Hello,

We are a university group working on help for older people at home. We need a research robot: an upper body with two arms and a head, on a powered wheeled base, that fetches bottles and cans. We want one this year. Our own staff will run, alter and repair it, so its electrics must be reachable without taking the upper body off.

Each hand must carry 0.5 kg and take items up to 70 mm across. They stand on tables and shelves 700 to 1,200 mm high, up to 150 mm in from the edge where the base stops. We grip them about 100 mm above the surface.

It works indoors on dry floors, always supervised. With arms down it must pass a door 700 mm wide. The base may be 750 mm long, the robot 1.5 m tall and 50 kg in mass. It should travel at 0.9 m/s or more and cross 20 mm door sills.

Our chargers are 24 V. Allow for an average draw of 120 W and 1.2 hours per charge. It carries our laptop (210 x 290 x 24 mm, shut), two ball webcams, a depth camera, a microphone and a small laser scanner, all on USB.

A stop button must halt wheels and arms, and nothing may restart until somebody asks it to. If power goes, the arms must not fall and the hands must not let go. One person must be able to wheel it away with a flat battery.

This is a middle-priced machine: sound catalogue parts, but no industrial robot arms. We take it that you have the usual prototype workshop for machining, sheet metal, welding, woodwork and printing, with outside firms for castings, mouldings, gears, coatings, circuit boards and mobility-aid parts.

Kind regards

The designer's answer:

**What a bottle at arm's length asks for**

The lowest grip is 800 mm above the floor and the highest 1,300 mm. I choose 260 mm from shoulder to elbow and 350 mm from elbow to grip, 610 mm in all, with the shoulders 1,150 mm high. At the lowest grip the arm drops 350 mm and still reaches √(610² − 350²) = 500 mm forward.

Lower shoulders would sit nearer the middle of that range, but the hanging hand forbids them. Its tip is about 495 mm above the floor, and the base cover below it rises to about 435 mm. Shoulders 100 mm lower would put the fingers into the cover.

The payload loads the shoulder with 0.5 × 9.81 × 0.61 = 3.0 N m. The arm itself adds an estimated 3.8 N m, so each shoulder axis must drive and hold 6.8 N m.

**A base that can stop dead**

A two-wheeled balancing base would be shorter, but it falls when the stop button takes its power. I use two driven wheels at the rear and two casters in front, 397 mm apart, all on a 456 mm track.

The drive wheels are 356 mm across because of the sill. Climbing 20 mm from rest needs a friction coefficient of 0.52 at the edge; a 200 mm wheel would need 0.75. With about 150 N on each wheel and an 82 mm lever to the edge, the torque is 12 N m, and up to about 16 N m as the drive's reaction shifts weight rearward. Wheelchair hub drives give 15 N m rated and 30 N m peak. At 55 rpm they run at 1.0 m/s. Each has a spring brake and a hand lever that frees the wheel.

The mass centre lies an estimated 100 mm ahead of the axle, so braking hard in reverse can lift the casters. Two rollers stand 165 mm behind the axle and 25 mm off the floor. At 1 m/s the robot carries ½ × 41.4 × 1² = 21 J; tipping over the rollers takes an estimated 22 J. On an estimate, that margin is too thin to rely on. The wheel controller therefore holds reversing to 0.5 m/s, which leaves ½ × 41.4 × 0.5² = 5 J; backing out takes longer.

**From wheels to shoulders**

The walker frame is 22 x 1.5 mm steel tube, welded. A second welded frame bolts onto it with four M6 bolts and carries the laptop shelf, converter and deck. Steel sleeves line the bolt holes so that the bolts cannot crush the tubes. The rear posts stand on separate feet, which leaves the battery a way out between them.

Sideways, the robot tips when pushed at the shoulder with 41.4 × 9.81 × 0.228 / 1.15 = 81 N. Forward, over its trailing casters, it takes 41.4 × 9.81 × 0.265 / 1.15 = 94 N. These two pushes set the load on the posts. Rearward, 41.4 × 9.81 × 0.1 / 1.15 = 35 N already lifts the casters, and the rollers then catch the robot.

**Getting the motors inside the arms**

All six large arm axes use one gearmotor: 26 mm across, 3.4 N m, with a small power-off brake. Placed across the elbow, it would be 110 mm long on a joint 41 mm wide, and would give half the torque that the shoulder needs.

So the motor lies along the moving link and walks a bevel pinion round a gear fixed to the fork. The stock 16:40 pair gives 3.4 × 2.5 × 0.92 = 7.8 N m. Abduction and elbow share this joint, which leaves the elbow generously driven but needs only one set of drive parts.

The pinion would bend the gearhead's shaft. A hardened 5 mm pin in the motor head therefore runs in a bush under the teeth. At rated torque the tooth load is about 525 N, or 21 MPa on the 5 x 5 mm bush.

Shoulder pitch has its motor in the beam, in line with the axis, and a 3:1 planetary set: 3.4 × 3 × 0.93 = 9.5 N m. Two angular contact bearings, back to back, carry the outstretched arm. Their contact lines meet the axis 28 mm apart, so about 8 N m gives some 290 N each, against a 3.5 kN static rating.

**Holding on without power**

The motor's brake holds 0.015 N m. Through the gears that becomes 0.015 × 297 × 2.5 = 11.1 N m at the bevel joints and 13.4 N m at shoulder pitch, against 6.8 N m. A brake of 0.01 N m would hold 7.4 N m at the bevel joints, only 9 % over an estimated load. The stronger brake makes the arm harder to push away: it takes about 11.1 / 0.61 = 18 N at the grip instead of 12 N.

Wrist, hand and head use eight equal servos. A servo goes limp without power, so the wrist's second pivot is a one-way torque hinge of 1 N m, against an estimated 0.83 N m from a loaded hand. It lets the hand lift freely.

At the gripper, a screw with a 73 N spring drags on the thumb with 0.65 N m. It leaves 0.65 N m of rated servo torque. The thumb swings 60 degrees and opens about 90 mm between the pads.

**A cover folded from flat sheet**

A moulded shell would need a tool for one robot. Four faceted panels of 1.5 mm 5052 aluminium need only laser, brake and welder. The flanks clear the tyres by 20.5 mm, or 12 mm at the turned-in hem, and a stay holds each flank just ahead of the tyre. Front and flanks are welded together; the rear panel unscrews.

**Making one of each**

- Frame parts are S235 tube, bar and sheet: sawn, bent, turned or laser-cut, then welded and coated.
- Brackets, finger and thumb are laser-cut 5052 with inside bend radii no smaller than the sheet.
- Forks, motor heads, mounts and housings are milled or turned from 6061-T6, with fits that belong together cut in one set-up where possible.
- Arm tubes are 30 mm square 6063 extrusion. Their ends are milled to 27.5 mm inside, so the plugs fit whatever the extrusion's tolerance.
- Shafts are C45; the potentiometer gears are hobbed brass.
- The switch box and the shoulders' gear guards are printed in PA12.
- Drives, bevel gears, bearings, casters, battery and sensors are bought.

**Power, stop and leads**

A 24 V, 6.7 Ah battery feeds a 40 A main fuse. From there a contactor feeds the wheels and arm motors, and two fused branches that bypass it feed the converter and the controls. One converter supplies 7.4 V at 20 A, which covers eight servos stalled at 2.5 A, and 19 V for the laptop.

The stop button opens the contactor. That closes the wheel brakes, and relays short and brake the arm motors. Its second contact cuts the servos. The contactor holds itself in, so only the start switch brings power back.

Seven leads leave the beam for each arm. Six of them run inside the upper arm's cover, and four go on in a loop at the elbow. Ties on the cover and wrist take their pull.

**Order of assembly, and the way back in**

Weld and coat the frames, fit wheels and electrics, bolt on the upper frame, then add the deck, torso and beam. Each arm link is built round its motor before it is pinned into its fork. The cover goes on last and comes off first, sliding forward once the rear panel is off. Battery, fuse holders and the cover's plugs lie behind a rear door.

**Check against the brief**

- Payload 0.5 kg a hand: met; 7.8 N m at the weaker shoulder axis against 6.8.
- Items of 70 mm: met, about 90 mm opening.
- 150 mm in from the edge: met, if the hand may slope a little. At the lowest grip it reaches 160 mm with the hand 10 degrees below level, but only 136 mm with it quite level; at the highest grip a level hand reaches 270 mm.
- Height 1.5 m: met, 1,340 mm. Mass 50 kg: met by estimate, 41.4 kg.
- Door 700 mm: met, about 610 mm across the wrist leads, and 670 mm at most if both casters point outward. Length 750 mm: met, about 650 mm, or 705 mm when reversing swings the casters forward.
- Speed 0.9 m/s: met, 1.0 m/s forward; reversing is held to 0.5 m/s.
- Sill 20 mm: met on paper, with 5 mm under the rollers; to be tested.
- 24 V, 120 W for 1.2 h: met on paper with a new battery, 144 Wh from 161 Wh; to be tested. Once it has lost over a tenth it falls short and must be replaced. It is NiMH, and its charger must read the thermistor; whether yours do is a question for you.
- Laptop and sensors: all have mounts and USB leads. Whether the hub's single lead to the laptop carries all three cameras at once has to be worked out from their data rates.
- Stop and deliberate restart: met by the circuit, as long as the contactor opens. It alone cuts the wheels, so we must work out before release whether inrush can weld its contacts.
- Arms stay up without power: met by calculation at shoulders and elbows, with 11.1 N m at the weaker axes against 6.8. The maker must still confirm that the gearhead, rated 3.4 N m, bears the 0.015 × 297 = 4.5 N m at which the brakes slip. The wrist's hinge holds one way only, against a hand dropping in front of the robot; the controller must yet be made to bar poses where it would drop the other way. Missed at wrist roll: it has no brake, so a bottle gripped below its middle can turn over. It needs a drag sized for the tallest bottle, with a flat spring whose fit is still to be drawn, as the thumb's coil spring would strike the wrist bracket; that takes some of the servo's torque.
- Hands keep hold: to be tested. The drag keeps 0.65 / 0.089 = 7.3 N of squeeze, so a 0.5 kg bottle needs a friction coefficient of 0.34 from the pads. A drag of 0.35 N m would keep 4 N and need 0.62, which wet glass may not give.
- Wheeled away by one person: met, with both levers pressed down. The wheels then run free of gearbox and brake, and rolling takes about 0.03 × 41.4 × 9.81 = 12 N.
- Electrics reachable with the upper body on: met; the cover slides off round it, and four screws free each torso panel.
- One robot, at a middle price: no part needs its own mould or die; not costed. Price and delivery this year both stay open until suppliers' prices and lead times are in.

The spur gears at each shoulder would draw a finger in where they meet. A printed guard under the potentiometer's nut fills the nip above and below the mesh, up to where the gears are 3.5 mm apart. It ends 1 mm short of the turning yoke.

The bevel gears and fork pinch points are open. That keeps the joints slim and easy to alter, but even under supervision a finger can be crushed there, so safe joints are missed. Each fork, with its bevel gears, must get a sewn bellows firm enough to keep a finger out, as a rigid guard would block the link. Its room through the joint's swing has to be worked out. There is no slip clutch in the arms; without power the motor brakes slip first.

Neither the bellows nor the drag at wrist roll is in the model that follows yet. Each guards someone against injury, so both must be made before we release the robot to you.

design.py (build123d, millimetres) builds the pieces and their assembly, and ends with product, the parts list, where each made piece names the folder of its shop programs. Part 1 of 5:

FILE: design.py
"""Dual-arm wheeled assistive robot: a humanoid upper body on a powered walker frame under a faceted skirt.

The robot faces -y and its left is +x. Sizes of the upper body are measured from the middle of the torso.
"""

import functools
import math
from collections import namedtuple

from build123d import *


# ---- Axes and pose ----
TORSO_Y, SHOULDER_X, SHOULDER_Z = -30, 220, 1150
UPPER_ARM, FOREARM, GRIP_REACH = 260, 205, 350  # shoulder to elbow, elbow to wrist, elbow to grip point
TILT_Z = 1240
SIDES = {"right": -1, "left": 1}
RANGES = {"shoulder pitch": (-20, 200), "abduction": (-10, 190), "elbow": (-20, 90), "wrist pitch": (-60, 60), "wrist roll": (-60, 60), "gripper": (0, 60), "head pan": (-60, 60), "head tilt": (-90, 30)}
POSE = {"right": {"shoulder pitch": 13, "abduction": 10, "elbow": 16, "wrist pitch": -8, "wrist roll": 0, "gripper": 36},
        "left": {"shoulder pitch": -9, "abduction": 24, "elbow": 46, "wrist pitch": 0, "wrist roll": 0, "gripper": 12}}
HEAD_TILT = -10

# ---- Fasteners: coarse pitch, clearance hole, and heads as (across, high, key) ----
PITCH = {2.5: 0.45, 3: 0.5, 4: 0.7, 5: 0.8, 6: 1, 12: 1.75}
CLEAR = {2.5: 2.9, 3: 3.4, 4: 4.5, 5: 5.5, 6: 6.6}
CAP_HEADS = {2.5: (4.5, 2.5, 2), 3: (5.5, 3, 2.5), 4: (7, 4, 3), 5: (8.5, 5, 4), 6: (10, 6, 5)}  # ISO 4762
BUTTON_HEADS = {2.5: (4.7, 1.4, 1.5), 3: (5.7, 1.65, 2), 4: (7.6, 2.2, 2.5), 5: (9.5, 2.75, 3)}  # ISO 7380
SUNK_HEAD = 2.24  # ISO 10642, in diameters
LOCK_NUTS = {5: (8, 4.7, 6.2), 6: (10, 5.2, 7), 12: (18, 10.8, 14.4)}  # ISO 7040: across flats, hexagon, whole height
CLINCH_HOLE = 5.4  # for a self-clinching M4 nut
LEAD_IN, PRESS, BEARING_PRESS = 0.4, 0.02, 0.01

# ---- Wheels ----
WHEEL_D, TYRE_W, RIM_D, RIM_W = 356, 44, 284, 28  # 14 x 1.75 inch
WHEEL_X, AXLE_Y, AXLE_Z = 228, 105, WHEEL_D / 2
WHEEL_WEB, WHEEL_SPOKES, WHEEL_PCD = (4, 10), 5, 80
HUB_D, HUB_AXLE, TORQUE_PIN, TORQUE_ARM = 190, 12, 10, 45
LEVER_REACH, LEVER_W, LEVER_T, LEVER_PADDLE = 175, 12, 3, 24  # each hub drive's freewheel lever ends under the rear hem
LEVER_DROP, LEVER_SWING, LEVER_STOP_D, LEVER_STOP_R = 10, 12, 5, 80  # pressed down, it parts the wheel from gearbox and brake
CASTER_D, CASTER_W, CASTER_TRAIL = 150, 30, 32
CASTER_X, CASTER_Y, CASTER_TOP = 228, -292, 188
ROLLER_D, ROLLER_W, ROLLER_Y, ROLLER_LIFT = 60, 20, 270, 25  # anti-tip rollers behind the drive wheels, high enough to pass a sill
ROLLER_BUSH_D, ROLLER_BUSH_L, ROLLER_OVERRUN = 12, 24, 17  # the rail runs on so far past the roller's bolt

# ---- Red walker frame ----
TUBE_D, TUBE_WALL, TUBE_BEND = 22, 1.5, 44
SLEEVE_D = 10  # welded in wherever a bolt crosses a tube
NOTCH_SHORT = 5  # a notched tube stops this far from the axis of the one that it meets
RAIL_X, UPPER_Z, LOWER_Z = 165, 300, 150
SPLAY_Y, LOWER_REAR, LOWER_KNEE, LOWER_JOINT_Z = -140, 180, -190, 228
FRONT_CROSS_Y, REAR_CROSS_Y = -150, 145
PLUG_FLANGE, SOCKET_L, CASTER_THREAD, CAP_L, CAP_THREAD = 4, 24, 12, 10, 4  # turned plugs in the tube ends
AXLE_PLATE_T, AXLE_PLATE_W = 5, 90
TRAY_T, TRAY_Y, TRAY_HALF, TRAY_LIP = 1.5, (-80, 130), 170, 15
HARNESS_X, HARNESS_Z, HARNESS_EAR, HARNESS_THREAD = 135, 28, 32, 16  # the skirt's leads plug into two GX16 sockets on the tray's rear lip
LUG_T, LUG_W, LUG_L, LUG_H, LUG_HOLE_Z, LUG_PITCH, LUG_PLAY = 2, 30, 30, 26, 17, 16, 0.15
SCANNER_Y, SCANNER_PITCH = -310, 40
STAY_X, STAY_W, STAY_T, STAY_FOOT, STAY_SCREW_Z = 200, 20, 3, (-205, -245), 362
SIDE_STAY_Y, SIDE_STAY_W, SIDE_STAY_SCREW_Z = -110, 30, 197  # it holds each flank's hem off the tyre

# ---- Black frame and what it carries ----
POST_X, FRONT_POST_Y, REAR_POST_Y, REAR_POST_TOP_Y = 125, -80, 150, 25
POST_KNEE_Z, POST_LEAN = 490, 30  # the rear posts lean in under the skirt
FOOT_W, FOOT_H = 30, 20  # the rear posts stand on a foot each, and the battery passes between them
BAR_Z, TOP_BAR_Z, BAR_HOLE_X = 450, 640, 60
POST_CAP, PLATE_T = (30, 144), 5
DECK_Z, DECK = 768, (280, 150)
DECK_SCREW_PITCH, DECK_PORT, DECK_PORT_D = 44, (-26, 20), 36
SHELF_T, SHELF_W, SHELF_Y, SHELF_LIP = 2, 224, (-258, 175), 14
LAPTOP, LAPTOP_Y, BUFFER_D = (210, 290, 24), -107, 15  # its weight lies well ahead of the axle
BUFFER_PLAY, SIDE_BUFFER_Y = 0.5, (-225, -115)
DOCK, DOCK_AT, DOCK_HOLES, DOCK_FLOOR = (84, 170, 75), (-68, 10), (60, 140), 35
BATTERY, BATTERY_PLAY, DOCK_RIB, DOCK_RIB_Z = (70, 150, 180), 0.3, (3, 5), 30  # the battery slides in from behind, under two ribs
BLADE, BLADE_Z, BLADES = (2, 10, 12), 15, {"minus": -20, "thermistor": 6, "plus": 20}
BATTERY_LUG, BATTERY_SCREW_Z = (24, 4, 19), -10  # a thumb screw holds this lug to the dock; the wrong way round, the lug keeps the battery out
CONTACTOR_AT, UNIT_PITCH = (70, 10), 30
FUSES_AT = {"main": (10, 102), "converter": (75, 102), "control": (35, 68), "arms": (100, 68)}  # behind the battery door
CONVERTER = (160, 40, 70)

# ---- Skirt, outside sizes ----
SKIRT_T, SKIRT_HALF, TOWER_HALF = 1.5, 272, 152
HEM_Z, HIP_Z, WAIST_Z, SKIRT_TOP = 168, 412, 458, DECK_Z + SKIRT_T
SKIRT_FRONT, FRONT_CREASE_Z, FRONT_LEAN = -345, 343, 28.5
SKIRT_REAR, REAR_CREASE_Z, REAR_LEAN = 300, 348, 30.5
HEM_RETURN = 10  # each flank's hem is turned in
SKIRT_RIM, RIM_SCREWS, SEAM = 30, (190, 128), 0.3
TAB_L, TAB_W, TAB_SCREW, TAB_Z = 26, 24, 16, (250, 660)  # the rear panel unscrews, and the rest then slides off forward
HATCH_W, HATCH_H, HATCH_Z, HATCH_LAP = 220, 130, 540, 18
DOOR_W, DOOR_TOP, DOOR_SCREW_Z = 220, 432, (195, 325)  # battery, fuses and the skirt's plugs lie behind this door
STOP_X, STOP_Z, STOP_HOLE, JACK_HOLE = 60, 690, 16.2, 12.2
SWITCH_BOX, SWITCH_BOX_Y, SWITCH_BOX_X, SWITCH_PITCH, SWITCH_BOX_SCREW = (86, 26, 20), 228, 228, 19, 35

# ---- Torso and shoulder beam ----
BODY_D, SIDE_T = 90, 10
TORSO_HALF, BEAM_HALF, BEAM_BOTTOM, BEAM_TOP = 75, 150, 1045, 1178
TORSO_H = BEAM_BOTTOM - DECK_Z
TORSO_BOLT_Y, BEAM_SCREW_Y, DOWEL_D, DOWEL_L, DOWEL_IN = 30, 33, 4, 12, 7.5
FLOOR_PORTS, TOP_PORT, PORT_D = [(x, 22) for x in (-40, 0, 40)], (24, 16), 20
ARM_PORT, ARM_PORT_D = (22, 1095), 18
PANEL_T, PANEL_FLARE_Z, PANEL_FLARE_R, PANEL_SCREW_Z = 3, 950, 150, (800, 1020)
BOARD_T, BOARD_R = 1.6, 3
CONTROLLER, CONTROLLER_HOLES, CONTROLLER_Z, CONTROLLER_POST = (130, 80), (120, 70), 880, 10
DRIVER, DRIVER_HOLES, DRIVER_X, DRIVER_POST, DRIVERS = (50, 60), (42, 52), 30, 15, 6
DRIVER_PLUGS, DRIVER_PLUG_X = {"supply": 18, "onward": 9, "motor": -3, "signal": -16}, -16  # along the board's inner edge
INLET_AT, NANO_AT, STOP_PLUG_AT, HEADER_PITCH = (-54, 0), (-43, -20), (-8, 30), 8  # on the controller, whose x points up
DRIVER_HEADERS = [(-57 + k * HEADER_PITCH, 17) for k in range(DRIVERS)]
HEADER_X, HEADER_COLUMNS = 32, {"left servos": -27, "right servos": -15, "head": -2, "left pots": 13, "right pots": 25}  # three rows each
COMPASS_Z, COMPASS_PITCH = 990, 20
DEPTH_BAR, DEPTH_Y, DEPTH_Z, DEPTH_SCREWS = (185, 36, 30), -38, 1098, [(-15, -8), (15, -8)]
MICROPHONE_AT = (-116, -10)

# ---- Gearmotor of all six arm joints ----
MOTOR_D, GEARHEAD_L, CAN_L = 26, 42, 54
MOTOR_PILOT, MOTOR_PCD, MOTOR_SHAFT, MOTOR_SHAFT_L, MOTOR_FLAT, MOTOR_FLAT_START = 12, 22, 6, 22, 2, 3
MOTOR_SCREW_GRIP = 12
BRAKE_D, BRAKE_L = 16, 14  # the holding brake on the motor's tail; one plug on its side serves both

# ---- Shoulder pitch, measured from the middle of the beam ----
MOUNT_FACE, MOUNT_NECK_D, MOUNT_FLANGE_T = 126, 30, 6
FLANGE, FLANGE_T, FLANGE_HOLES, FLANGE_R = (48, 42), 12, (38, 32), 4
HOUSING_D, HOUSING_END = 42, 186
RING_D, RING_KEY, SPIGOT_L, PLANET_RATIO = 40, 4, 1, 3
PITCH_BEARING, PITCH_BEARINGS_AT = (15, 32, 9), (160, 169)  # two 7002 B, back to back: their lines of contact meet the axis 28 apart
PITCH_NUT, PITCH_THREAD, PITCH_RELIEF = (19, 4), 1, (13.4, 2)  # M15 x 1, clamps the inner rings: across flats and high, pitch, the relief across and wide
SUN_HUB_D, SUN_SCREW_Z, SUN_SCREW_ANGLE = 11.5, 131.5, 45  # the sun's hub takes the whole length of the motor's flat
HOUSING_LIP_D, HOUSING_LIP_T, HOUSING_MOUTH_D = 27.5, 2, 30
STOP_PIN_REACH, STOP_RELIEF_R, STOP_RELIEF_DEPTH, OVERRUN = 18, 19.2, 4, 4  # a pin in the shaft's flange meets the housing so many degrees past each end of the range
SHAFT_FLANGE_D, SHAFT_FLANGE, SHAFT_COLLAR_D = 29, (181, 188), 17.5
SHAFT_STUB_D, SHAFT_FLATS, SHAFT_FLATS_L = 13.4, 10, 6
YOKE_PCD, YOKE_PILOT = 22, 10
SPUR_MODULE, SPUR_TEETH, SPUR_BACKLASH, SHOULDER_GEAR_T, POT_GEAR_T = 0.8, 50, 0.06, 4, 3
PITCH_POT_Y, PITCH_POT_RISE, PITCH_POT_FOOT, MESH_TRAVEL = SPUR_MODULE * SPUR_TEETH, 24, (22, 30), 2
GUARD_FOOT_T, GUARD_W, GUARD_GAP, GUARD_NIP = 2, 16, 1, 10  # the guard fills the spur gears' nip to so far from their line of centres, where the tips are 3.5 apart
BORE_CLIP, CROSS_CLIP = (33.7, 1.2), (7.6, 0.8)  # DIN 472 and 471: groove, ring's thickness

# ---- Abduction and elbow: the axis is y, the fork's base lies toward +z and the link toward -z ----
CHEEK_R, CHEEK_IN, THROAT, FORK_BASE = 20, 16, 20.5, 28
CROSS_BEARING, BEARING_FLANGE = (8, 19, 6), (22, 1.5)  # F698ZZ
CHEEK_OUT = CHEEK_IN + CROSS_BEARING[2] - BEARING_FLANGE[1]
BEVEL_MODULE, BEVEL_TEETH, PINION_TEETH, BEVEL_FACE, BEVEL_BACKLASH = 1, 40, 16, 6, 0.06  # a stock pair
GEAR_PCD, GEAR_BACK_D, GEAR_TIP_D, GEAR_BORE, GEAR_ADDENDUM = 29, 35, 40, 12, 0.8  # its bore keeps the spacer in line with the cross shaft
GEAR_DOWEL_D, GEAR_DOWEL_L, GEAR_DOWEL_SLOT = 3, 8, 4  # two dowels, pressed into the gear, centre it on the cheek and take its torque
PINION_HUB_D, PINION_TIP_D, PINION_END, PINION_SCREW_Z = 13, 17.4, -30.5, -26.5
HEAD_TOP, HEAD_R, HEAD_WEB, BOSS_D, BOSS_END, COLLAR_D, END_PLAY = -31, 15, 9, 14, -4.2, 11.5, 0.05
BOSS_REACH, PIN, PIN_TOP = 12.5, (5, 16), -4.4  # a hardened pin, pressed into the head, takes the teeth's force off the gearhead's shaft
PINION_BUSH, PINION_BUSH_TOP = (5.04, 7, 5), -14.8  # bore as fitted, outside, length: a PTFE-lined bush in the pinion, right under its teeth
HEAD_SCREW_Y = 12
ARM_W, ARM_WALL, ARM_START, PLUG_L, PLUG_R = 30, 1.5, -33, 10, 3
SEAT_W, SEAT_R, SEAT_L = 27.5, 2.5, PLUG_L + 0.5  # each tube end is milled out past the widest bore that the extrusion can have
PLUG_W = SEAT_W - 0.05
ARM_SCREW_Y, ARM_SCREW_IN = 9, 5
ARM_WINDOWS = [(x, z, 9, 42) for x in (-6, 6) for z in (-65, -112)] + [(0, -176, 18, 74)]  # x, z, wide, long
FOREARM_SLOT, FOREARM_PORT_Z, ARM_CABLE_D = (0, -98, 11, 104), -148, 10
COVER_T, COVER_D, COVER_PORTS, COVER_PORT = 1, 48, (-78, -196), (16, 40)
LEAD_PITCH, TIE_W, TIE_T, COVER_TIES, WRIST_TIE_Z = 3.2, 3.6, 1, (-112, -150), 25  # ties take the leads' pull on the rear cover and on the wrist's first servo
POT_D, POT_L, POT_BUSH, POT_BUSH_L, POT_SHAFT, POT_SHAFT_L, POT_FLAT, POT_SCREW_Z = 20, 12, 7, 6, 6, 15, 1.5, 11
POT_PEG_D, POT_PEG_R = 2.4, 7.5  # it keeps the potentiometer from turning; at mid travel the shaft's flat faces it
POT_HUB_D, CROSS_HEAD_L, CROSS_BORE_L = 14, 10, 8.5
POT_SHEET, POT_RISER, JOINT_POT_RISE, JOINT_POT_FOOT = 1.5, 11.5, 17, (24, 6)

# ---- Servos, wrist, hand and head ----
SERVO_NEAR, SERVO_FAR, SERVO_W, SERVO_H = 10.5, 30.5, 21, 35  # the case, from the output's axis
HORN_D, HORN_Z, HORN_R = 20, 21, 7
SERVO_SIDE_X, SERVO_SIDE_Z, SERVO_END, SERVO_FACE_X, SERVO_FACE_Y = (2, 20), 11, (6, 9), (14, 24), 6.5  # tapped M2.5
SERVO_SOCKET_X = 11
BRACKET_T, SERVO_GAP = 2, 2.5
WRIST_FLANGE, WRIST_W, WRIST_SCREW_Y, IDLER_GAP = 2, 26, 7, 2.5
IDLER_D, IDLER_L, IDLER_SPIGOT, IDLER_EAR = 18, 12, 12, 16  # the idler pivot is a one-way torque hinge: the hand lifts freely, and stays up without power
IDLER_SHAFT, IDLER_FLATS, KEY_HOLE = 8, 6, 4  # the key reaches the horn's screws through the cradle's idler leg
CRADLE_W, CRADLE_HORN_W, CRADLE_IDLER_W, PALM_W = 30, 22, 24, 30
THUMB_AXIS = HORN_Z + BRACKET_T + SERVO_GAP + SERVO_FAR  # below the wrist
FINGER_T, FINGER_W, FINGER_SLOT = 3, 30, 8
FINGER_LINE = [(SERVO_W / 2, 14), (SERVO_W / 2, -14), (36, -74), (33, -104), (2, -132)]  # its gripping face, from the thumb's axis
THUMB_L, THUMB_W, THUMB_FACE, THUMB_WEB, THUMB_HUB = 119, 22, 12, (26, 52), 14  # shut, its last pads press 0.4 into the finger's
DRAG_AT, DRAG_RIM = (SERVO_FACE_X[0], SERVO_FACE_Y), 5  # a sprung screw in the servo's back drags on a quadrant of the thumb, which so keeps its grip without power
DRAG_SPACER, DRAG_WASHER = (2.6, 6, HORN_Z - SERVO_H / 2), (2.6, 6, 1)  # bore, outside, length
DRAG_WIRE, DRAG_SPRING_D, DRAG_COILS, DRAG_FREE, DRAG_FITTED = 1, 5.2, 3, 7.6, 6  # 73 N
PAD = (24, 9, 2)
NECK_W, CAMERA_BAR_W, CAMERA_BAR_RISE, CAMERA_X, CAMERA_D, CAMERA_FOOT = 24, 20, 11, 60, 50, 32

# ---- Sizes that follow ----
TUBE_R = TUBE_D / 2
FOOT_Z = UPPER_Z + TUBE_R
POST_Z = (FOOT_Z + FOOT_H, DECK_Z - 2 * PLATE_T)
TRAY_Z, SHELF_Z = LOWER_Z + TUBE_R, BAR_Z + TUBE_R
ROLLER_Z = ROLLER_LIFT + ROLLER_D / 2
RAIL_REAR = SKIRT_REAR - SKIRT_T - PLUG_FLANGE
FLOOR_Z, BEAM_SIDE_H = BEAM_BOTTOM + PLATE_T, BEAM_TOP - BEAM_BOTTOM - 2 * PLATE_T
BEAM_IN = BEAM_HALF - SIDE_T
SPIGOT_START = BEAM_HALF - SPIGOT_L
MOTOR_Z = ARM_START - PLUG_L
UPPER_END = FORK_BASE - UPPER_ARM
FOREARM_END = SERVO_FAR + BRACKET_T + WRIST_FLANGE - FOREARM
JOINT_POT_Y = CHEEK_OUT + JOINT_POT_RISE + POT_SHEET
CROSS_END = CHEEK_OUT + BEARING_FLANGE[1]
PITCH_HORN_X = SERVO_FAR + SERVO_GAP + BRACKET_T
IDLER_X = -SERVO_NEAR - SERVO_GAP - BRACKET_T
BEVEL_RATIO = BEVEL_TEETH / PINION_TEETH

UP, DOWN = (Align.CENTER, Align.CENTER, Align.MIN), (Align.CENTER, Align.CENTER, Align.MAX)
X, Y, Z = Vector(1, 0, 0), Vector(0, 1, 0), Vector(0, 0, 1)


def tan(degrees):
    return math.tan(math.radians(degrees))


def polar(r, degrees):
    return r * math.cos(math.radians(degrees)), r * math.sin(math.radians(degrees))


def corners(wide, long, x=0, y=0):
    return [(x + i * wide / 2, y + j * long / 2) for i in (-1, 1) for j in (-1, 1)]


def facing(at, z, x=None):
    """The place at this point whose z points this way."""
    return Plane(origin=at, x_dir=x, z_dir=z).location


# ---- Features that many pieces share ----
Drilling = namedtuple("Drilling", "at along d depth kind", defaults=["plain"])  # kind: plain, sunk, reamed, tapped (through) or blind (tapped)


def mouth(hole):
    """Across a reamed hole's lead-in, or the countersink for an ISO 10642 head."""
    return hole.d + 2 * LEAD_IN if hole.kind == "reamed" else SUNK_HEAD * next(size for size, d in CLEAR.items() if d == hole.d)


def drill(holes):
    """Cuts these holes into the piece being built. A blind thread's core runs three pitches deeper."""
    for hole in holes:
        with Locations(facing(hole.at, hole.along)):
            Cylinder(hole.d / 2, hole.depth, align=UP, mode=Mode.SUBTRACT)
            if hole.kind in ("reamed", "sunk"):
                Cone(mouth(hole) / 2, hole.d / 2, (mouth(hole) - hole.d) / 2, align=UP, mode=Mode.SUBTRACT)
            if hole.kind == "blind":
                Cylinder((hole.d - PITCH[hole.d]) / 2, hole.depth + 3 * PITCH[hole.d], align=UP, mode=Mode.SUBTRACT)


def punch(d, points):
    """Cuts round holes into the sketch being drawn."""
    with Locations(*points):
        Circle(d / 2, mode=Mode.SUBTRACT)


def half_section(points):
    """The half section of a turned piece, from (radius, z) corners."""
    with BuildSketch(Plane.XZ) as section:
        with BuildLine():
            Polyline(*points, close=True)
        make_face()
    return section.sketch


def tube_along(path):
    """A frame tube through these corners, with bends of one radius."""
    with BuildPart() as tube:
        with BuildLine() as centre:
            FilletPolyline(*path, radius=TUBE_BEND) if len(path) > 2 else Line(*path)
        with BuildSketch(Plane(origin=path[0], z_dir=Vector(path[1]) - Vector(path[0]))):
            Circle(TUBE_R)
            Circle(TUBE_R - TUBE_WALL, mode=Mode.SUBTRACT)
        sweep(path=centre.wire())
    return tube.part


def flank(r, module, teeth, backlash):
    """The point at radius r on the upper flank of the 20 degree involute tooth that lies along x."""
    base = module * teeth / 2 * math.cos(math.radians(20))
    involute = lambda a: math.tan(a) - a
    half = (math.pi / 2 - backlash / module) / teeth + involute(math.radians(20)) - involute(math.acos(min(base / r, 1)))
    return polar(r, math.degrees(half))


def tooth_outline(module, teeth, backlash, addendum=1):
    """One tooth along x, sunk a little into its root."""
    r = module * teeth / 2
    upper = [flank(r + h * module, module, teeth, backlash) for h in (-1.3, -0.2, addendum)]
    lower = [(x, -y) for x, y in upper]
    with BuildSketch() as tooth:
        with BuildLine():
            ThreePointArc(*lower)
            Line(lower[-1], upper[-1])
            ThreePointArc(*upper[::-1])
            Line(upper[0], lower[0])
        make_face()
    return tooth.sketch


class Sheet:
    """Sheet metal, bent about lines along y. The section lists its underside's corners as (x, z); the metal lies to their left.

    The blank is drawn in u (along the section, from its first corner) and y.
    """

    def __init__(self, section, t, r=None):
        self.t, self.r = t, r or t
        self.k = 0.38 if self.r <= t else 0.43
        points = [Vector(x, 0, z) for x, z in section]
        ways = [(b - a).normalized() for a, b in zip(points, points[1:])]
        self.angles = [a.get_signed_angle(b, -Y) for a, b in zip(ways, ways[1:])]
        setbacks = [0, *((self.r + t * (a > 0)) * tan(abs(a) / 2) for a in self.angles), 0]
        self.spans, self.planes, u = [], [], 0
        for i, (way, angle) in enumerate(zip(ways, [*self.angles, 0])):
            straight = (points[i + 1] - points[i]).length - setbacks[i] - setbacks[i + 1]
            self.spans.append((u, u + straight))
            self.planes.append(Plane(origin=points[i] + way * (setbacks[i] - u), x_dir=way, z_dir=way.cross(Y)))
            u += straight + math.radians(abs(angle)) * (self.r + self.k * t)
        self.length = u

    def u(self, leg, x=None, z=None):
        """Where the point of a leg with this x, or this z, lies in the blank."""
        plane = self.planes[leg]
        return (x - plane.origin.X) / plane.x_dir.X if z is None else (z - plane.origin.Z) / plane.x_dir.Z

    def place(self, leg, u, y=0, up=0):
        """A place on a leg: u and y in the blank, so far above its underside."""
        return self.planes[leg].location * Pos(u, y, up)

    def formed(self, blank):
        """The blank as it leaves the brake."""
        with BuildPart() as piece:
            for plane, (start, end) in zip(self.planes, self.spans):
                with BuildSketch(plane):
                    add(blank)
                    with Locations((start, 0)):
                        Rectangle(end - start, 1000, align=(Align.MIN, Align.CENTER), mode=Mode.INTERSECT)
                extrude(amount=self.t, dir=plane.z_dir)
            for leg, angle in enumerate(self.angles):
                plane, start, end = self.planes[leg], self.spans[leg][1], self.spans[leg + 1][0]
                middle = Edge.make_line(((start + end) / 2, -500), ((start + end) / 2, 500))
                centre = plane.from_local_coords((start, 0, self.t + self.r if angle > 0 else -self.r))
                with BuildSketch(Plane(origin=plane.from_local_coords((start, 0, self.t / 2)), x_dir=Y, z_dir=plane.x_dir)):
                    for stretch in blank.face().intersect(middle):
                        with Locations((stretch.center().Y, 0)):
                            Rectangle(stretch.length, self.t)
                revolve(axis=Axis(centre, -Y if angle > 0 else Y), revolution_arc=abs(angle))
        return piece.part


def symmetric(half):
    """Draws the outline whose upper half runs through these (u, y) corners."""
    Polygon(*[(u, -y) for u, y in half], *half[::-1], align=None)


def strip(start, end, wide, radius=2):
    """Draws a strip along u with rounded corners."""
    with Locations(((start + end) / 2, 0)):
        RectangleRounded(end - start, wide, radius)


# ---- Red walker frame; side is 1 on the robot's left ----
def upper_rail_path(side):
    leg = (side * CASTER_X, CASTER_Y)
    return [(side * RAIL_X, RAIL_REAR, UPPER_Z), (side * RAIL_X, SPLAY_Y, UPPER_Z), (*leg, UPPER_Z), (*leg, CASTER_TOP + PLUG_FLANGE)]


def upper_rail_holes(side):
    return [Drilling((side * RAIL_X, y, FOOT_Z), -Z, SLEEVE_D, TUBE_D) for y in (FRONT_POST_Y, REAR_POST_Y)]


def make_upper_rail(side):
    with BuildPart() as rail:
        add(tube_along(upper_rail_path(side)))
        drill(upper_rail_holes(side))
    return rail.part


def notch(at, along):
    """The saddle in a tube's end for the tube that passes this point."""
    return Drilling(Vector(at) - along * TUBE_D, along, TUBE_D, 2 * TUBE_D)


STRUT_WAY = Vector(0, ROLLER_Y - LOWER_REAR, ROLLER_Z - LOWER_Z).normalized()


def lower_rail_path(side):
    """Behind the axle it bends down to the anti-tip roller."""
    knee, joint = Vector(side * RAIL_X, LOWER_KNEE, LOWER_Z), Vector(side * CASTER_X, CASTER_Y, LOWER_JOINT_Z)
    tail = Vector(side * RAIL_X, ROLLER_Y, ROLLER_Z) + STRUT_WAY * ROLLER_OVERRUN
    return [tuple(tail), (side * RAIL_X, LOWER_REAR, LOWER_Z), tuple(knee), tuple(joint - (joint - knee).normalized() * NOTCH_SHORT)]


def lower_rail_holes(side):
    return [notch((side * CASTER_X, CASTER_Y, LOWER_JOINT_Z), -Z), Drilling((side * (RAIL_X + TUBE_R), ROLLER_Y, ROLLER_Z), -side * X, SLEEVE_D, TUBE_D)]


def make_lower_rail(side):
    with BuildPart() as rail:
        add(tube_along(lower_rail_path(side)))
        drill(lower_rail_holes(side))
    return rail.part


CROSS_TUBE_PATH, CROSS_BAR_PATH = ([(s * (x - NOTCH_SHORT), 0, 0) for s in (-1, 1)] for x in (RAIL_X, POST_X))
CROSS_TUBE_HOLES = [notch((s * RAIL_X, 0, 0), -Z) for s in (-1, 1)]
CROSS_BAR_HOLES = [notch((s * POST_X, 0, 0), -Z) for s in (-1, 1)] + [Drilling((s * BAR_HOLE_X, 0, TUBE_R), -Z, SLEEVE_D, TUBE_D) for s in (-1, 1)]


def make_cross_tube():
    with BuildPart() as tube:
        add(tube_along(CROSS_TUBE_PATH))
        drill(CROSS_TUBE_HOLES)
    return tube.part


def make_sleeve(bore, outside, length):
    with BuildPart() as sleeve:
        Cylinder(outside / 2, length, align=UP)
        Hole(bore / 2)
    return sleeve.part


CRUSH_SLEEVE = (CLEAR[6], SLEEVE_D - 0.1, TUBE_D)  # bore, outside, length


def make_crush_sleeve():
    return make_sleeve(*CRUSH_SLEEVE)


def plug_section(length, bore):
    """A flanged plug for a frame tube; the flange's outer face is z = 0."""
    r, end = TUBE_R - TUBE_WALL - 0.1, PLUG_FLANGE + length
    return [(bore / 2, 0), (TUBE_R, 0), (TUBE_R, PLUG_FLANGE), (r, PLUG_FLANGE), (r, end - 1), (r - 1, end), (bore / 2, end)]


SOCKET_SECTION, CAP_SECTION = plug_section(SOCKET_L, CASTER_THREAD), plug_section(CAP_L, CAP_THREAD)


def make_caster_socket():
    with BuildPart() as socket:
        revolve(half_section(SOCKET_SECTION), Axis.Z)
    return socket.part


def make_rail_cap():
    with BuildPart() as cap:
        revolve(half_section(CAP_SECTION), Axis.Z)
    return cap.part


AXLE_PLATE = Sheet([(0, 0), (UPPER_Z - LOWER_Z + TUBE_D, 0)], AXLE_PLATE_T)
AXLE_U = AXLE_Z - LOWER_Z + TUBE_R


def blank_axle_plate():
    with BuildSketch() as blank:
        strip(0, AXLE_PLATE.length, AXLE_PLATE_W, 8)
        punch(HUB_AXLE + 0.4, [(AXLE_U, 0)])
        punch(TORQUE_PIN + 0.4, [(AXLE_U + TORQUE_ARM, 0)])
        punch(40, [(AXLE_U + 2 * TORQUE_ARM - 5, 0)])  # the motor's lead passes here
    return blank.sketch


def make_axle_plate():
    with BuildPart() as plate:
        extrude(blank_axle_plate(), AXLE_PLATE_T)
    return plate.part


def channel(start, end, high, t):
    """A U whose web lies on z = 0, between these outside faces."""
    return Sheet([(start, high), (start, 0), (end, 0), (end, high)], t)


TRAY = Sheet([(TRAY_Y[0], TRAY_LIP), (TRAY_Y[0], 0), (TRAY_Y[1], 0), (TRAY_Y[1], HARNESS_Z + HARNESS_EAR / 2)], TRAY_T)  # its x is the robot's y
DOCK_SCREWS = corners(*DOCK_HOLES, *DOCK_AT)
UNIT_SCREWS = [(x + s * UNIT_PITCH / 2, y) for x, y in (CONTACTOR_AT, *FUSES_AT.values()) for s in (-1, 1)]


def blank_battery_tray():
    with BuildSketch() as blank:
        strip(0, TRAY.u(2, z=TRAY_LIP), 2 * TRAY_HALF, 5)
        with Locations(*[(TRAY.length, s * HARNESS_X) for s in (-1, 1)]):
            RectangleRounded(HARNESS_Z + HARNESS_EAR / 2, HARNESS_EAR, 5, align=(Align.MAX, Align.CENTER))
        punch(HARNESS_THREAD + 0.4, [(TRAY.u(2, z=HARNESS_Z), s * HARNESS_X) for s in (-1, 1)])
        punch(CLEAR[4], [(TRAY.u(1, x=y), -x) for x, y in DOCK_SCREWS + UNIT_SCREWS])
    return blank.sketch


def make_battery_tray():
    return TRAY.formed(blank_battery_tray())


LUG = channel(-LUG_W / 2, LUG_W / 2, LUG_H, LUG_T)


def blank_scanner_lug():
    with BuildSketch() as blank:
        strip(0, LUG.length, LUG_L, 3)
        punch(CLEAR[4], [(LUG.u(leg, z=LUG_HOLE_Z), s * LUG_PITCH / 2) for leg in (0, 2) for s in (-1, 1)])
    return blank.sketch


def make_scanner_lug():
    return LUG.formed(blank_scanner_lug())


SCANNER_ARM = channel(LUG_T + LUG_PLAY - LUG_W / 2, LUG_W / 2 - LUG_T - LUG_PLAY, LUG_H - LUG_T, BRACKET_T)  # y = 0 is the middle of the lug
SCANNER_ARM_NUTS = [(leg, SCANNER_ARM.u(leg, z=LUG_HOLE_Z - LUG_T), s * LUG_PITCH / 2) for leg in (0, 2) for s in (-1, 1)]


def blank_scanner_arm():
    reach = SCANNER_Y - FRONT_CROSS_Y
    with BuildSketch() as blank:
        with Locations((SCANNER_ARM.length / 2, LUG_L / 2)):
            RectangleRounded(SCANNER_ARM.length, LUG_L / 2 - reach + 26, 3, align=(Align.CENTER, Align.MAX))
        punch(CLINCH_HOLE, [(u, y) for _, u, y in SCANNER_ARM_NUTS])
        punch(CLEAR[3], [(SCANNER_ARM.length / 2, reach + s * SCANNER_PITCH / 2) for s in (-1, 1)])
    return blank.sketch


def make_scanner_arm():
    return SCANNER_ARM.formed(blank_scanner_arm())


def front_y(z, inside=0):
    """The skirt's front at this height, or a face so far inside it."""
    return max(SKIRT_FRONT + inside, SKIRT_FRONT + (z - FRONT_CREASE_Z) * tan(FRONT_LEAN) + inside / math.cos(math.radians(FRONT_LEAN)))


def rear_y(z, inside=0):
    return min(SKIRT_REAR - inside, SKIRT_REAR - (z - REAR_CREASE_Z) * tan(REAR_LEAN) - inside / math.cos(math.radians(REAR_LEAN)))


STAY = Sheet([*((-y, FOOT_Z) for y in STAY_FOOT), *((-front_y(z, SKIRT_T), z) for z in (STAY_SCREW_Z - 18, STAY_SCREW_Z + 9))], STAY_T)  # its x is the robot's -y
STAY_NUT = (STAY.u(2, z=STAY_SCREW_Z - SKIRT_T * math.sin(math.radians(FRONT_LEAN))), 0)


def blank_skirt_stay():
    with BuildSketch() as blank:
        strip(0, STAY.length, STAY_W, 3)
        punch(CLINCH_HOLE, [STAY_NUT])
    return blank.sketch


def make_skirt_stay():
    return STAY.formed(blank_skirt_stay())


SIDE_STAY = Sheet([(RAIL_X - TUBE_R, TRAY_Z), (RAIL_X + 2 * TUBE_R, TRAY_Z), *((SKIRT_HALF - SKIRT_T, SIDE_STAY_SCREW_Z + z) for z in (-17, 9))], STAY_T)
SIDE_STAY_NUT = (SIDE_STAY.u(2, z=SIDE_STAY_SCREW_Z), 0)


def blank_side_stay():
    with BuildSketch() as blank:
        strip(0, SIDE_STAY.length, SIDE_STAY_W, 3)
        punch(CLINCH_HOLE, [SIDE_STAY_NUT])
    return blank.sketch


def make_side_stay():
    return SIDE_STAY.formed(blank_side_stay())


# ---- Black frame, shelf and deck ----
FOOT_HALF = RAIL_X + TUBE_R
FOOT_BAR_SPAN, REAR_FOOT_SPAN = (-FOOT_HALF, FOOT_HALF), (POST_X - FOOT_W / 2, FOOT_HALF)
FOOT_HOLES = [Drilling((s * RAIL_X, 0, FOOT_H), -Z, SLEEVE_D, FOOT_H) for s in (-1, 1)]
FRONT_POST_PATH = [(0, FRONT_POST_Y, z) for z in POST_Z]
REAR_POST_PATH = [(0, REAR_POST_Y, POST_Z[0]), (0, REAR_POST_Y, POST_KNEE_Z), (0, REAR_POST_TOP_Y, POST_KNEE_Z + (REAR_POST_Y - REAR_POST_TOP_Y) / tan(POST_LEAN)), (0, REAR_POST_TOP_Y, POST_Z[1])]


def foot(span, holes):
    with BuildPart() as bar:
        with BuildSketch(Plane.YZ.offset(span[0])):
            with Locations((0, FOOT_H / 2)):
                RectangleRounded(FOOT_W, FOOT_H, 2 * TUBE_WALL)
                RectangleRounded(FOOT_W - 2 * TUBE_WALL, FOOT_H - 2 * TUBE_WALL, TUBE_WALL, mode=Mode.SUBTRACT)
        extrude(amount=span[1] - span[0])
        drill(holes)
    return bar.part


def make_foot_bar():
    return foot(FOOT_BAR_SPAN, FOOT_HOLES)


def make_rear_foot():
    return foot(REAR_FOOT_SPAN, FOOT_HOLES[1:])


def make_front_post():
    return tube_along(FRONT_POST_PATH)


def make_rear_post():
    return tube_along(REAR_POST_PATH)


def make_cross_bar():
    with BuildPart() as bar:
        add(tube_along(CROSS_BAR_PATH))
        drill(CROSS_BAR_HOLES)
    return bar.part


POST_CAP_HOLES = [Drilling((0, y, PLATE_T), -Z, 5, PLATE_T, "tapped") for y in (-DECK_SCREW_PITCH / 2, DECK_SCREW_PITCH / 2)]


def blank_post_cap():
    with BuildSketch() as blank:
        RectangleRounded(*POST_CAP, 4)
    return blank.sketch


def make_post_cap():
    with BuildPart() as cap:
        extrude(blank_post_cap(), PLATE_T)
        drill(POST_CAP_HOLES)
    return cap.part


SHELF = channel(*SHELF_Y, SHELF_LIP, SHELF_T)  # its x is the robot's y
SHELF_BOLTS = [(s * BAR_HOLE_X, y) for s in (-1, 1) for y in (FRONT_POST_Y, REAR_POST_Y)]
USB_HUB_AT = (30, 20)
USB_HUB_SCREWS = [(USB_HUB_AT[0] + s * UNIT_PITCH / 2, USB_HUB_AT[1]) for s in (-1, 1)]
SIDE_BUFFER_X = (LAPTOP[0] + BUFFER_D) / 2 + BUFFER_PLAY
BUFFERS = [(s * x, y) for s in (-1, 1) for x, y in [(80, LAPTOP_Y + (LAPTOP[1] + BUFFER_D) / 2 + 2), *((SIDE_BUFFER_X, y) for y in SIDE_BUFFER_Y)]]  # behind and beside the laptop


def blank_laptop_shelf():
    with BuildSketch() as blank:
        strip(0, SHELF.length, SHELF_W, 5)
        strip(SHELF.u(1, x=SIDE_BUFFER_Y[0] - BUFFER_D), SHELF.u(1, x=SIDE_BUFFER_Y[1] + BUFFER_D), 2 * SIDE_BUFFER_X + BUFFER_D + 6, 5)
        punch(CLEAR[5], [(SHELF.u(1, x=y), -x) for x, y in SHELF_BOLTS])
        punch(CLEAR[4], [(SHELF.u(1, x=y), -x) for x, y in USB_HUB_SCREWS + BUFFERS])
        with Locations(*[(SHELF.u(1, x=y), 0) for y in (-175, -125, -35, 80, 115)]):
            SlotOverall(150, 20, rotation=90, mode=Mode.SUBTRACT)  # air for the laptop
    return blank.sketch


def make_laptop_shelf():
    return SHELF.formed(blank_laptop_shelf())


TORSO_X = TORSO_HALF - SIDE_T / 2
TORSO_BOLTS = corners(2 * TORSO_X, 2 * TORSO_BOLT_Y)
DECK_SCREWS = corners(2 * POST_X, DECK_SCREW_PITCH)
RIM_POINTS = corners(*RIM_SCREWS)
STACK_POINTS = corners(*DRIVER_HOLES, DRIVER_X)
DECK_HOLES = [*(Drilling((*p, PLATE_T), -Z, 4, PLATE_T, "tapped") for p in RIM_POINTS),
              *(Drilling((*p, PLATE_T), -Z, 3, PLATE_T, "tapped") for p in STACK_POINTS),
              *(Drilling((*p, PLATE_T), -Z, CLEAR[5], PLATE_T, "sunk") for p in DECK_SCREWS),
              *(Drilling((s * TORSO_X, 0, PLATE_T), -Z, DOWEL_D, PLATE_T, "reamed") for s in (-1, 1))]


def blank_deck():
    with BuildSketch() as blank:
        RectangleRounded(*DECK, 6)
        punch(CLEAR[5], TORSO_BOLTS)
        punch(DECK_PORT_D, [DECK_PORT])
    return blank.sketch


def make_deck():
    with BuildPart() as deck:
        extrude(blank_deck(), PLATE_T)
        drill(DECK_HOLES)
    return deck.part


# ---- Skirt: each panel's x points outward, and its blank runs up from the hem ----
FRONT = Sheet([(-SKIRT_FRONT, HEM_Z), (-SKIRT_FRONT, FRONT_CREASE_Z), (-front_y(SKIRT_TOP), SKIRT_TOP), (-front_y(SKIRT_TOP) - SKIRT_RIM, SKIRT_TOP)], SKIRT_T)
REAR = Sheet([(SKIRT_REAR, HEM_Z), (SKIRT_REAR, REAR_CREASE_Z), (rear_y(SKIRT_TOP), SKIRT_TOP), (rear_y(SKIRT_TOP) - SKIRT_RIM, SKIRT_TOP)], SKIRT_T)
FLANK = Sheet([(SKIRT_HALF - HEM_RETURN, HEM_Z), (SKIRT_HALF, HEM_Z), (SKIRT_HALF, HIP_Z), (TOWER_HALF, WAIST_Z), (TOWER_HALF, SKIRT_TOP), (TOWER_HALF - SKIRT_RIM, SKIRT_TOP)], SKIRT_T)
DOOR_END_Z = DOOR_TOP + 10
DOOR = Sheet([(SKIRT_REAR + SKIRT_T, HEM_Z), (SKIRT_REAR + SKIRT_T, REAR_CREASE_Z + SKIRT_T * tan(REAR_LEAN / 2)), (rear_y(DOOR_END_Z, -SKIRT_T), DOOR_END_Z)], SKIRT_T)
DOOR_SCREWS = [(z - HEM_Z, s * (DOOR_W + HATCH_LAP) / 2) for z in DOOR_SCREW_Z for s in (-1, 1)]
HATCH_U, STOP_U, SWITCH_BOX_U = REAR.u(1, z=HATCH_Z), REAR.u(1, z=STOP_Z), FLANK.u(2, x=SWITCH_BOX_X)
HATCH_SCREWS = corners(HATCH_H + HATCH_LAP, HATCH_W + HATCH_LAP)
STAY_SCREWS = [(FRONT.u(1, z=STAY_SCREW_Z), s * STAY_X) for s in (-1, 1)]
REAR_SCREWS = [(REAR.u(0, z=UPPER_Z), s * RAIL_X) for s in (-1, 1)]
SWITCH_BOX_SCREWS = [(s * SWITCH_BOX_SCREW, 0) for s in (-1, 1)]
TAB = Sheet([(0, TAB_L), (0, 0), (TAB_L, 0)], SKIRT_T)  # it is welded to the rear on z = 0, and a flank lies on x = 0


def tab_places(s):
    """On the rear panel's inner face, beside the box and beside the tower."""
    return [REAR.place(leg, REAR.u(leg, z=TAB_Z[leg]), s * (half - SKIRT_T), SKIRT_T) * Rot(0, 0, -s * 90) for leg, half in enumerate((SKIRT_HALF, TOWER_HALF))]


def blank_skirt_tab():
    with BuildSketch() as blank:
        strip(0, TAB.length, TAB_W, 3)
        punch(CLINCH_HOLE, [(TAB.u(0, z=TAB_SCREW), 0)])
    return blank.sketch


def make_skirt_tab():
    return TAB.formed(blank_skirt_tab())


def end_panel(panel, way):
    """The outline of the front (way -1) or the rear (1), with the holes in its rim."""
    (_, bend), (rim, end) = panel.spans[1:]
    half = TOWER_HALF - 2 * SKIRT_T - SEAM  # the rim is mitred between the flanks' rims
    with BuildSketch() as outline:
        symmetric([(0, SKIRT_HALF), (panel.u(1, z=HIP_Z), SKIRT_HALF), (panel.u(1, z=WAIST_Z), TOWER_HALF), (bend, TOWER_HALF), (bend, half), (rim, half), (end, half - (end - rim))])
        punch(CLEAR[5], [(panel.u(2, x=way * TORSO_Y + RIM_SCREWS[1] / 2), s * RIM_SCREWS[0] / 2) for s in (-1, 1)])
    return outline.sketch


def blank_skirt_front():
    with BuildSketch() as blank:
        add(end_panel(FRONT, -1))
        punch(CLEAR[5], STAY_SCREWS)
    return blank.sketch


def make_skirt_front():
    return FRONT.formed(blank_skirt_front())


def blank_skirt_rear():
    with BuildSketch() as blank:
        add(end_panel(REAR, 1))
        punch(CLEAR[5], REAR_SCREWS)
        with Locations((HATCH_U, 0)):
            RectangleRounded(HATCH_H, HATCH_W, 15, mode=Mode.SUBTRACT)
            punch(CLINCH_HOLE, HATCH_SCREWS)
        RectangleRounded(2 * REAR.u(1, z=DOOR_TOP), DOOR_W, 10, mode=Mode.SUBTRACT)
        punch(CLINCH_HOLE, DOOR_SCREWS)
        punch(STOP_HOLE, [(STOP_U, STOP_X)])
        punch(JACK_HOLE, [(STOP_U, -STOP_X)])
    return blank.sketch


def make_skirt_rear():
    return REAR.formed(blank_skirt_rear())


def blank_skirt_flank(side):
    """It stands between the front's and the rear's inner faces. Its y is the robot's on the left, and the opposite on the right."""
    def edge(face, crease):
        points = [(0, face(HEM_Z, SKIRT_T)), (FLANK.u(1, z=crease), face(crease, SKIRT_T))]
        for leg in (1, 2, 3):  # square across each bend
            y = face(FLANK.place(leg + 1, FLANK.spans[leg + 1][0]).position.Z, SKIRT_T)
            points += [(FLANK.spans[leg][1], y), (FLANK.spans[leg + 1][0], y)]
        return points

    front, rear, (rim, end) = edge(front_y, FRONT_CREASE_Z), edge(rear_y, REAR_CREASE_Z), FLANK.spans[4]
    outline = [*front, (end, front[-1][1] + end - rim), (end, rear[-1][1] - end + rim), *rear[::-1]]
    with BuildSketch() as blank:
        Polygon(*[(u, side * y) for u, y in outline[::side]], align=None)
        screws = [(place * Pos(0, 0, TAB_SCREW)).position for place in tab_places(side)]
        punch(CLEAR[5], [(FLANK.u(leg, z=screw.Z), side * screw.X) for leg, screw in zip((1, 3), screws)])
        punch(CLEAR[5], [(FLANK.u(1, z=SIDE_STAY_SCREW_Z), side * SIDE_STAY_Y)])
        if side < 0:
            with Locations((SWITCH_BOX_U, -SWITCH_BOX_Y)):
                punch(CLINCH_HOLE, SWITCH_BOX_SCREWS)
                SlotOverall(3 * SWITCH_PITCH - 3, 12, mode=Mode.SUBTRACT)  # the switches' leads
    return blank.sketch


def make_skirt_flank(side):
    return FLANK.formed(blank_skirt_flank(side))


def blank_hatch():
    with BuildSketch() as blank:
        RectangleRounded(HATCH_H + 2 * HATCH_LAP, HATCH_W + 2 * HATCH_LAP, 8)
        punch(CLEAR[5], HATCH_SCREWS)
        with GridLocations(16, 90, 6, 2):
            SlotOverall(70, 5, rotation=90, mode=Mode.SUBTRACT)  # vents
    return blank.sketch


def make_hatch():
    with BuildPart() as hatch:
        extrude(blank_hatch(), SKIRT_T)
    return hatch.part


def blank_battery_door():
    with BuildSketch() as blank:
        strip(0, DOOR.length, DOOR_W + 2 * HATCH_LAP, 8)
        punch(CLEAR[5], DOOR_SCREWS)
    return blank.sketch


def make_battery_door():
    return DOOR.formed(blank_battery_door())


SWITCH_TOP_T = 3


def make_switch_box():
    long, wide, high = SWITCH_BOX
    with BuildPart() as box:
        with BuildSketch():
            RectangleRounded(long, wide, 5)
        extrude(amount=high)
        fillet(box.edges().group_by(Axis.Z)[-1], 2)
        with BuildSketch():
            RectangleRounded(3 * SWITCH_PITCH, wide - 6, 2)
        extrude(amount=high - SWITCH_TOP_T, mode=Mode.SUBTRACT)
        with BuildSketch():
            with GridLocations(SWITCH_PITCH, 0, 3, 1):
                Circle(3.2)
            with Locations(*SWITCH_BOX_SCREWS):
                Circle(CLEAR[4] / 2)
        extrude(amount=high, mode=Mode.SUBTRACT)
    return box.part


# ---- Torso and beam: the side plates lie in x (the robot's y) and y (up), and their z = 0 faces inward ----
BOARD_POSTS = [*corners(*CONTROLLER_HOLES[::-1], 0, CONTROLLER_Z - DECK_Z), *((s * COMPASS_PITCH / 2, COMPASS_Z - DECK_Z) for s in (-1, 1))]
TORSO_SIDE_HOLES = [*(Drilling((s * TORSO_BOLT_Y, y, SIDE_T / 2), way, 5, 13, "blind") for s in (-1, 1) for y, way in ((0, Y), (TORSO_H, -Y))),
                    Drilling((0, 0, SIDE_T / 2), Y, DOWEL_D - PRESS, DOWEL_IN + 1, "reamed"),
                    *(Drilling((s * BODY_D / 2, z - DECK_Z, SIDE_T / 2), -s * X, 3, 8, "blind") for s in (-1, 1) for z in PANEL_SCREW_Z),
                    *(Drilling((*p, 0), Z, 3, 6.8, "blind") for p in BOARD_POSTS)]


def make_torso_side():
    with BuildPart() as side:
        Box(BODY_D, TORSO_H, SIDE_T, align=(Align.CENTER, Align.MIN, Align.MIN))
        drill(TORSO_SIDE_HOLES)
    return side.part


def blank_torso_panel():
    """Its y is the height above the floor."""
    with BuildSketch() as blank:
        with BuildLine():
            Polyline((0, SKIRT_TOP), (TORSO_HALF, SKIRT_TOP), (TORSO_HALF, PANEL_FLARE_Z))
            RadiusArc((TORSO_HALF, PANEL_FLARE_Z), (BEAM_HALF, BEAM_BOTTOM), PANEL_FLARE_R)
            Polyline((BEAM_HALF, BEAM_BOTTOM), (BEAM_HALF, FLOOR_Z), (0, FLOOR_Z))
            mirror(about=Plane.YZ)
        make_face()
        punch(CLEAR[3] + 0.4, [(s * TORSO_X, z) for s in (-1, 1) for z in PANEL_SCREW_Z])
    return blank.sketch


def make_torso_panel():
    with BuildPart() as panel:
        extrude(blank_torso_panel(), PANEL_T, dir=Z)
    return panel.part


BEAM_SCREWS = corners(2 * BEAM_HALF - SIDE_T, 2 * BEAM_SCREW_Y)
FLOOR_HOLES = [*(Drilling((*p, PLATE_T), -Z, CLEAR[4], PLATE_T) for p in [*BEAM_SCREWS, MICROPHONE_AT]), *(Drilling((*p, PLATE_T), -Z, 4, PLATE_T, "tapped") for p in DEPTH_SCREWS)]
PAN_SCREWS = [(s * SERVO_FACE_Y, y) for s in (-1, 1) for y in SERVO_FACE_X]

TOP_HOLES = [*(Drilling((*p, PLATE_T), -Z, CLEAR[4], PLATE_T) for p in BEAM_SCREWS), *(Drilling((*p, PLATE_T), -Z, CLEAR[2.5], PLATE_T) for p in PAN_SCREWS)]


def blank_beam_floor():
    with BuildSketch() as blank:
        Rectangle(2 * BEAM_HALF, BODY_D)
        punch(CLEAR[5], TORSO_BOLTS)
        punch(PORT_D, FLOOR_PORTS)
    return blank.sketch


def make_beam_floor():
    with BuildPart() as floor:
        extrude(blank_beam_floor(), PLATE_T)
        drill(FLOOR_HOLES)
    return floor.part


def blank_beam_top():
    with BuildSketch() as blank:
        RectangleRounded(2 * BEAM_HALF, BODY_D, 1)
        punch(HORN_D + 2, [(0, 0)])  # room for the pan servo's idler disc
        punch(PORT_D, [TOP_PORT])
    return blank.sketch


def make_beam_top():
    with BuildPart() as top:
        extrude(blank_beam_top(), PLATE_T)
        drill(TOP_HOLES)
    return top.part


BEAM_SIDE_Y = (FLOOR_Z - SHOULDER_Z, FLOOR_Z - SHOULDER_Z + BEAM_SIDE_H)  # from the pitch axis
ARM_PORT_AT = (ARM_PORT[0], ARM_PORT[1] - SHOULDER_Z)
BEAM_SIDE_HOLES = [*(Drilling((*p, SIDE_T), -Z, CLEAR[4], SIDE_T) for p in corners(*FLANGE_HOLES)),
                   *(Drilling((PITCH_POT_Y, -y, SIDE_T), -Z, 3, SIDE_T, "tapped") for y in PITCH_POT_FOOT),
                   Drilling((*ARM_PORT_AT, SIDE_T), -Z, ARM_PORT_D, SIDE_T)]
BEAM_SIDE_EDGE_HOLES = [Drilling((s * BEAM_SCREW_Y, y, SIDE_T / 2), way, 4, 9, "blind") for s in (-1, 1) for y, way in zip(BEAM_SIDE_Y, (Y, -Y))]
RING_KEY_END = RING_D / 2 + 2


def ring_keyway():
    """Takes the ring gear's key."""
    with BuildSketch() as keyway:
        with Locations((-RING_D / 2, 0)):
            SlotCenterToCenter(2 * (RING_KEY_END - RING_D / 2), RING_KEY)
    return keyway.sketch


def make_beam_side():
    with BuildPart() as side:
        with BuildSketch():
            with Locations((0, sum(BEAM_SIDE_Y) / 2)):
                Rectangle(BODY_D, BEAM_SIDE_H)
            Circle(RING_D / 2, mode=Mode.SUBTRACT)
            add(ring_keyway(), mode=Mode.SUBTRACT)
        extrude(amount=SIDE_T)
        drill(BEAM_SIDE_HOLES + BEAM_SIDE_EDGE_HOLES)
    return side.part


def make_board(size, holes):
    with BuildPart() as board:
        with BuildSketch():
            RectangleRounded(*size, BOARD_R)
            punch(3.2, corners(*holes))
        extrude(amount=BOARD_T)
    return board.part


def make_controller_board():
    return make_board(CONTROLLER, CONTROLLER_HOLES)


def make_driver_board():
    return make_board(DRIVER, DRIVER_HOLES)


# ---- Shoulder pitch: z runs outward from the middle of the beam ----
SPIGOT_R = RING_D / 2 - 0.02
MOUNT_END = BEAM_IN + SPIGOT_L
MOUNT_SCREWS = [polar(MOTOR_PCD / 2, a) for a in (0, 90, 180, 270)]
MOUNT_SINK_D = 5
MOUNT_HOLES = [*(Drilling((*p, MOUNT_END), -Z, CLEAR[2.5], MOUNT_END - MOUNT_FACE) for p in MOUNT_SCREWS),
               *(Drilling((*p, BEAM_IN), -Z, 4, MOUNT_FLANGE_T, "tapped") for p in corners(*FLANGE_HOLES)),
               Drilling((0, 0, MOUNT_FACE), Z, MOTOR_PILOT, MOUNT_END - MOUNT_FACE, "reamed")]
MOUNT_KEY_HOLE = Drilling((*polar(MOUNT_NECK_D / 2, SUN_SCREW_ANGLE), SUN_SCREW_Z), Vector(polar(-1, SUN_SCREW_ANGLE)), CLEAR[3], (MOUNT_NECK_D - MOTOR_PILOT) / 2 + 1)  # for the sun's set screw


def flange_outline():
    with BuildSketch() as outline:
        RectangleRounded(*FLANGE, FLANGE_R)
    return outline.sketch


def make_motor_mount():
    with BuildPart() as mount:
        with BuildSketch(Plane.XY.offset(BEAM_IN)):
            add(flange_outline())
        extrude(amount=-MOUNT_FLANGE_T)
        with Locations((0, 0, MOUNT_FACE)):
            Cylinder(MOUNT_NECK_D / 2, BEAM_IN - MOUNT_FACE, align=UP)
        with Locations((0, 0, BEAM_IN)):
            Cylinder(SPIGOT_R, SPIGOT_L, align=UP)
        chamfer(mount.edges().group_by(Axis.Z)[-1], LEAD_IN)
        drill([*MOUNT_HOLES, MOUNT_KEY_HOLE])
        with Locations(*[(*p, MOUNT_FACE + MOTOR_SCREW_GRIP) for p in MOUNT_SCREWS]):
            Cylinder(MOUNT_SINK_D / 2, MOUNT_END - MOUNT_FACE, align=UP, mode=Mode.SUBTRACT)
    return mount.part


HOUSING_R = HOUSING_D / 2 - 0.1
HOUSING_LIP = PITCH_BEARINGS_AT[1] + PITCH_BEARING[2]
HOUSING_GROOVE = (PITCH_BEARINGS_AT[0] - BORE_CLIP[1] - 0.1, PITCH_BEARINGS_AT[0])
HOUSING_HOLES = [Drilling((*p, BEAM_HALF), Z, CLEAR[4], FLANGE_T) for p in corners(*FLANGE_HOLES)]


STOP_ANGLE = (RANGES["shoulder pitch"][1] - RANGES["shoulder pitch"][0]) / 2 + OVERRUN


def stop_relief(r=STOP_RELIEF_R):
    """The stop pin swings in it, to either side of +x."""
    apex = -DOWEL_D / 2 / math.sin(math.radians(STOP_ANGLE))
    x, y = polar(2 * r, STOP_ANGLE)
    with BuildSketch() as relief:
        with Locations(Rot(0, 0, 180)):
            Circle(r)
        Polygon((apex, 0), (apex + x, y), (-2 * r, y), (-2 * r, -y), (apex + x, -y), align=None, mode=Mode.SUBTRACT)
        fillet(relief.vertices().filter_by(lambda v: abs(v.Y) > r / 2), 2)
    return relief.sketch


def make_pitch_housing():
    seat, groove = PITCH_BEARING[1] / 2, BORE_CLIP[0] / 2
    with BuildPart() as housing:
        with BuildSketch(Plane.XY.offset(BEAM_HALF)):
            add(flange_outline())
        extrude(amount=FLANGE_T)
        with Locations((0, 0, BEAM_HALF)):
            Cylinder(HOUSING_R, HOUSING_END - BEAM_HALF, align=UP)
            Cylinder(SPIGOT_R, SPIGOT_L, align=DOWN)
        chamfer(housing.edges().group_by(Axis.Z)[0] + housing.edges().group_by(Axis.Z)[-1], LEAD_IN)
        bore = [(0, SPIGOT_START), (seat + LEAD_IN, SPIGOT_START), (seat, SPIGOT_START + LEAD_IN),
                (seat, HOUSING_GROOVE[0]), (groove, HOUSING_GROOVE[0]), (groove, HOUSING_GROOVE[1]), (seat, HOUSING_GROOVE[1]),
                (seat, HOUSING_LIP), (HOUSING_LIP_D / 2, HOUSING_LIP), (HOUSING_LIP_D / 2, HOUSING_LIP + HOUSING_LIP_T),
                (HOUSING_MOUTH_D / 2, HOUSING_LIP + HOUSING_LIP_T), (HOUSING_MOUTH_D / 2, HOUSING_END), (0, HOUSING_END)]
        revolve(half_section(bore), Axis.Z, mode=Mode.SUBTRACT)
        with BuildSketch(Plane.XY.offset(HOUSING_END)):
            add(stop_relief())
        extrude(amount=-STOP_RELIEF_DEPTH, mode=Mode.SUBTRACT)
        drill(HOUSING_HOLES)
    return housing.part


GEAR_SPACER = (CROSS_BEARING[0] + 0.1, COLLAR_D, CHEEK_IN + BOSS_END - END_PLAY)  # bore, outside, length


def make_gear_spacer():
    """The link slides in over its chamfered end."""
    with BuildPart() as spacer:
        add(make_sleeve(*GEAR_SPACER))
        chamfer(spacer.edges().group_by(Axis.Z)[-1], LEAD_IN)
    return spacer.part


PITCH_SHAFT_START, PITCH_SHAFT_END = SPIGOT_START + 0.5, SHOULDER_X - THROAT - 2
STUB_END, RELIEF_START = PITCH_SHAFT_START + SHAFT_FLATS_L, PITCH_BEARINGS_AT[0] - 0.5
PILOT_R = YOKE_PILOT / 2 - 0.01
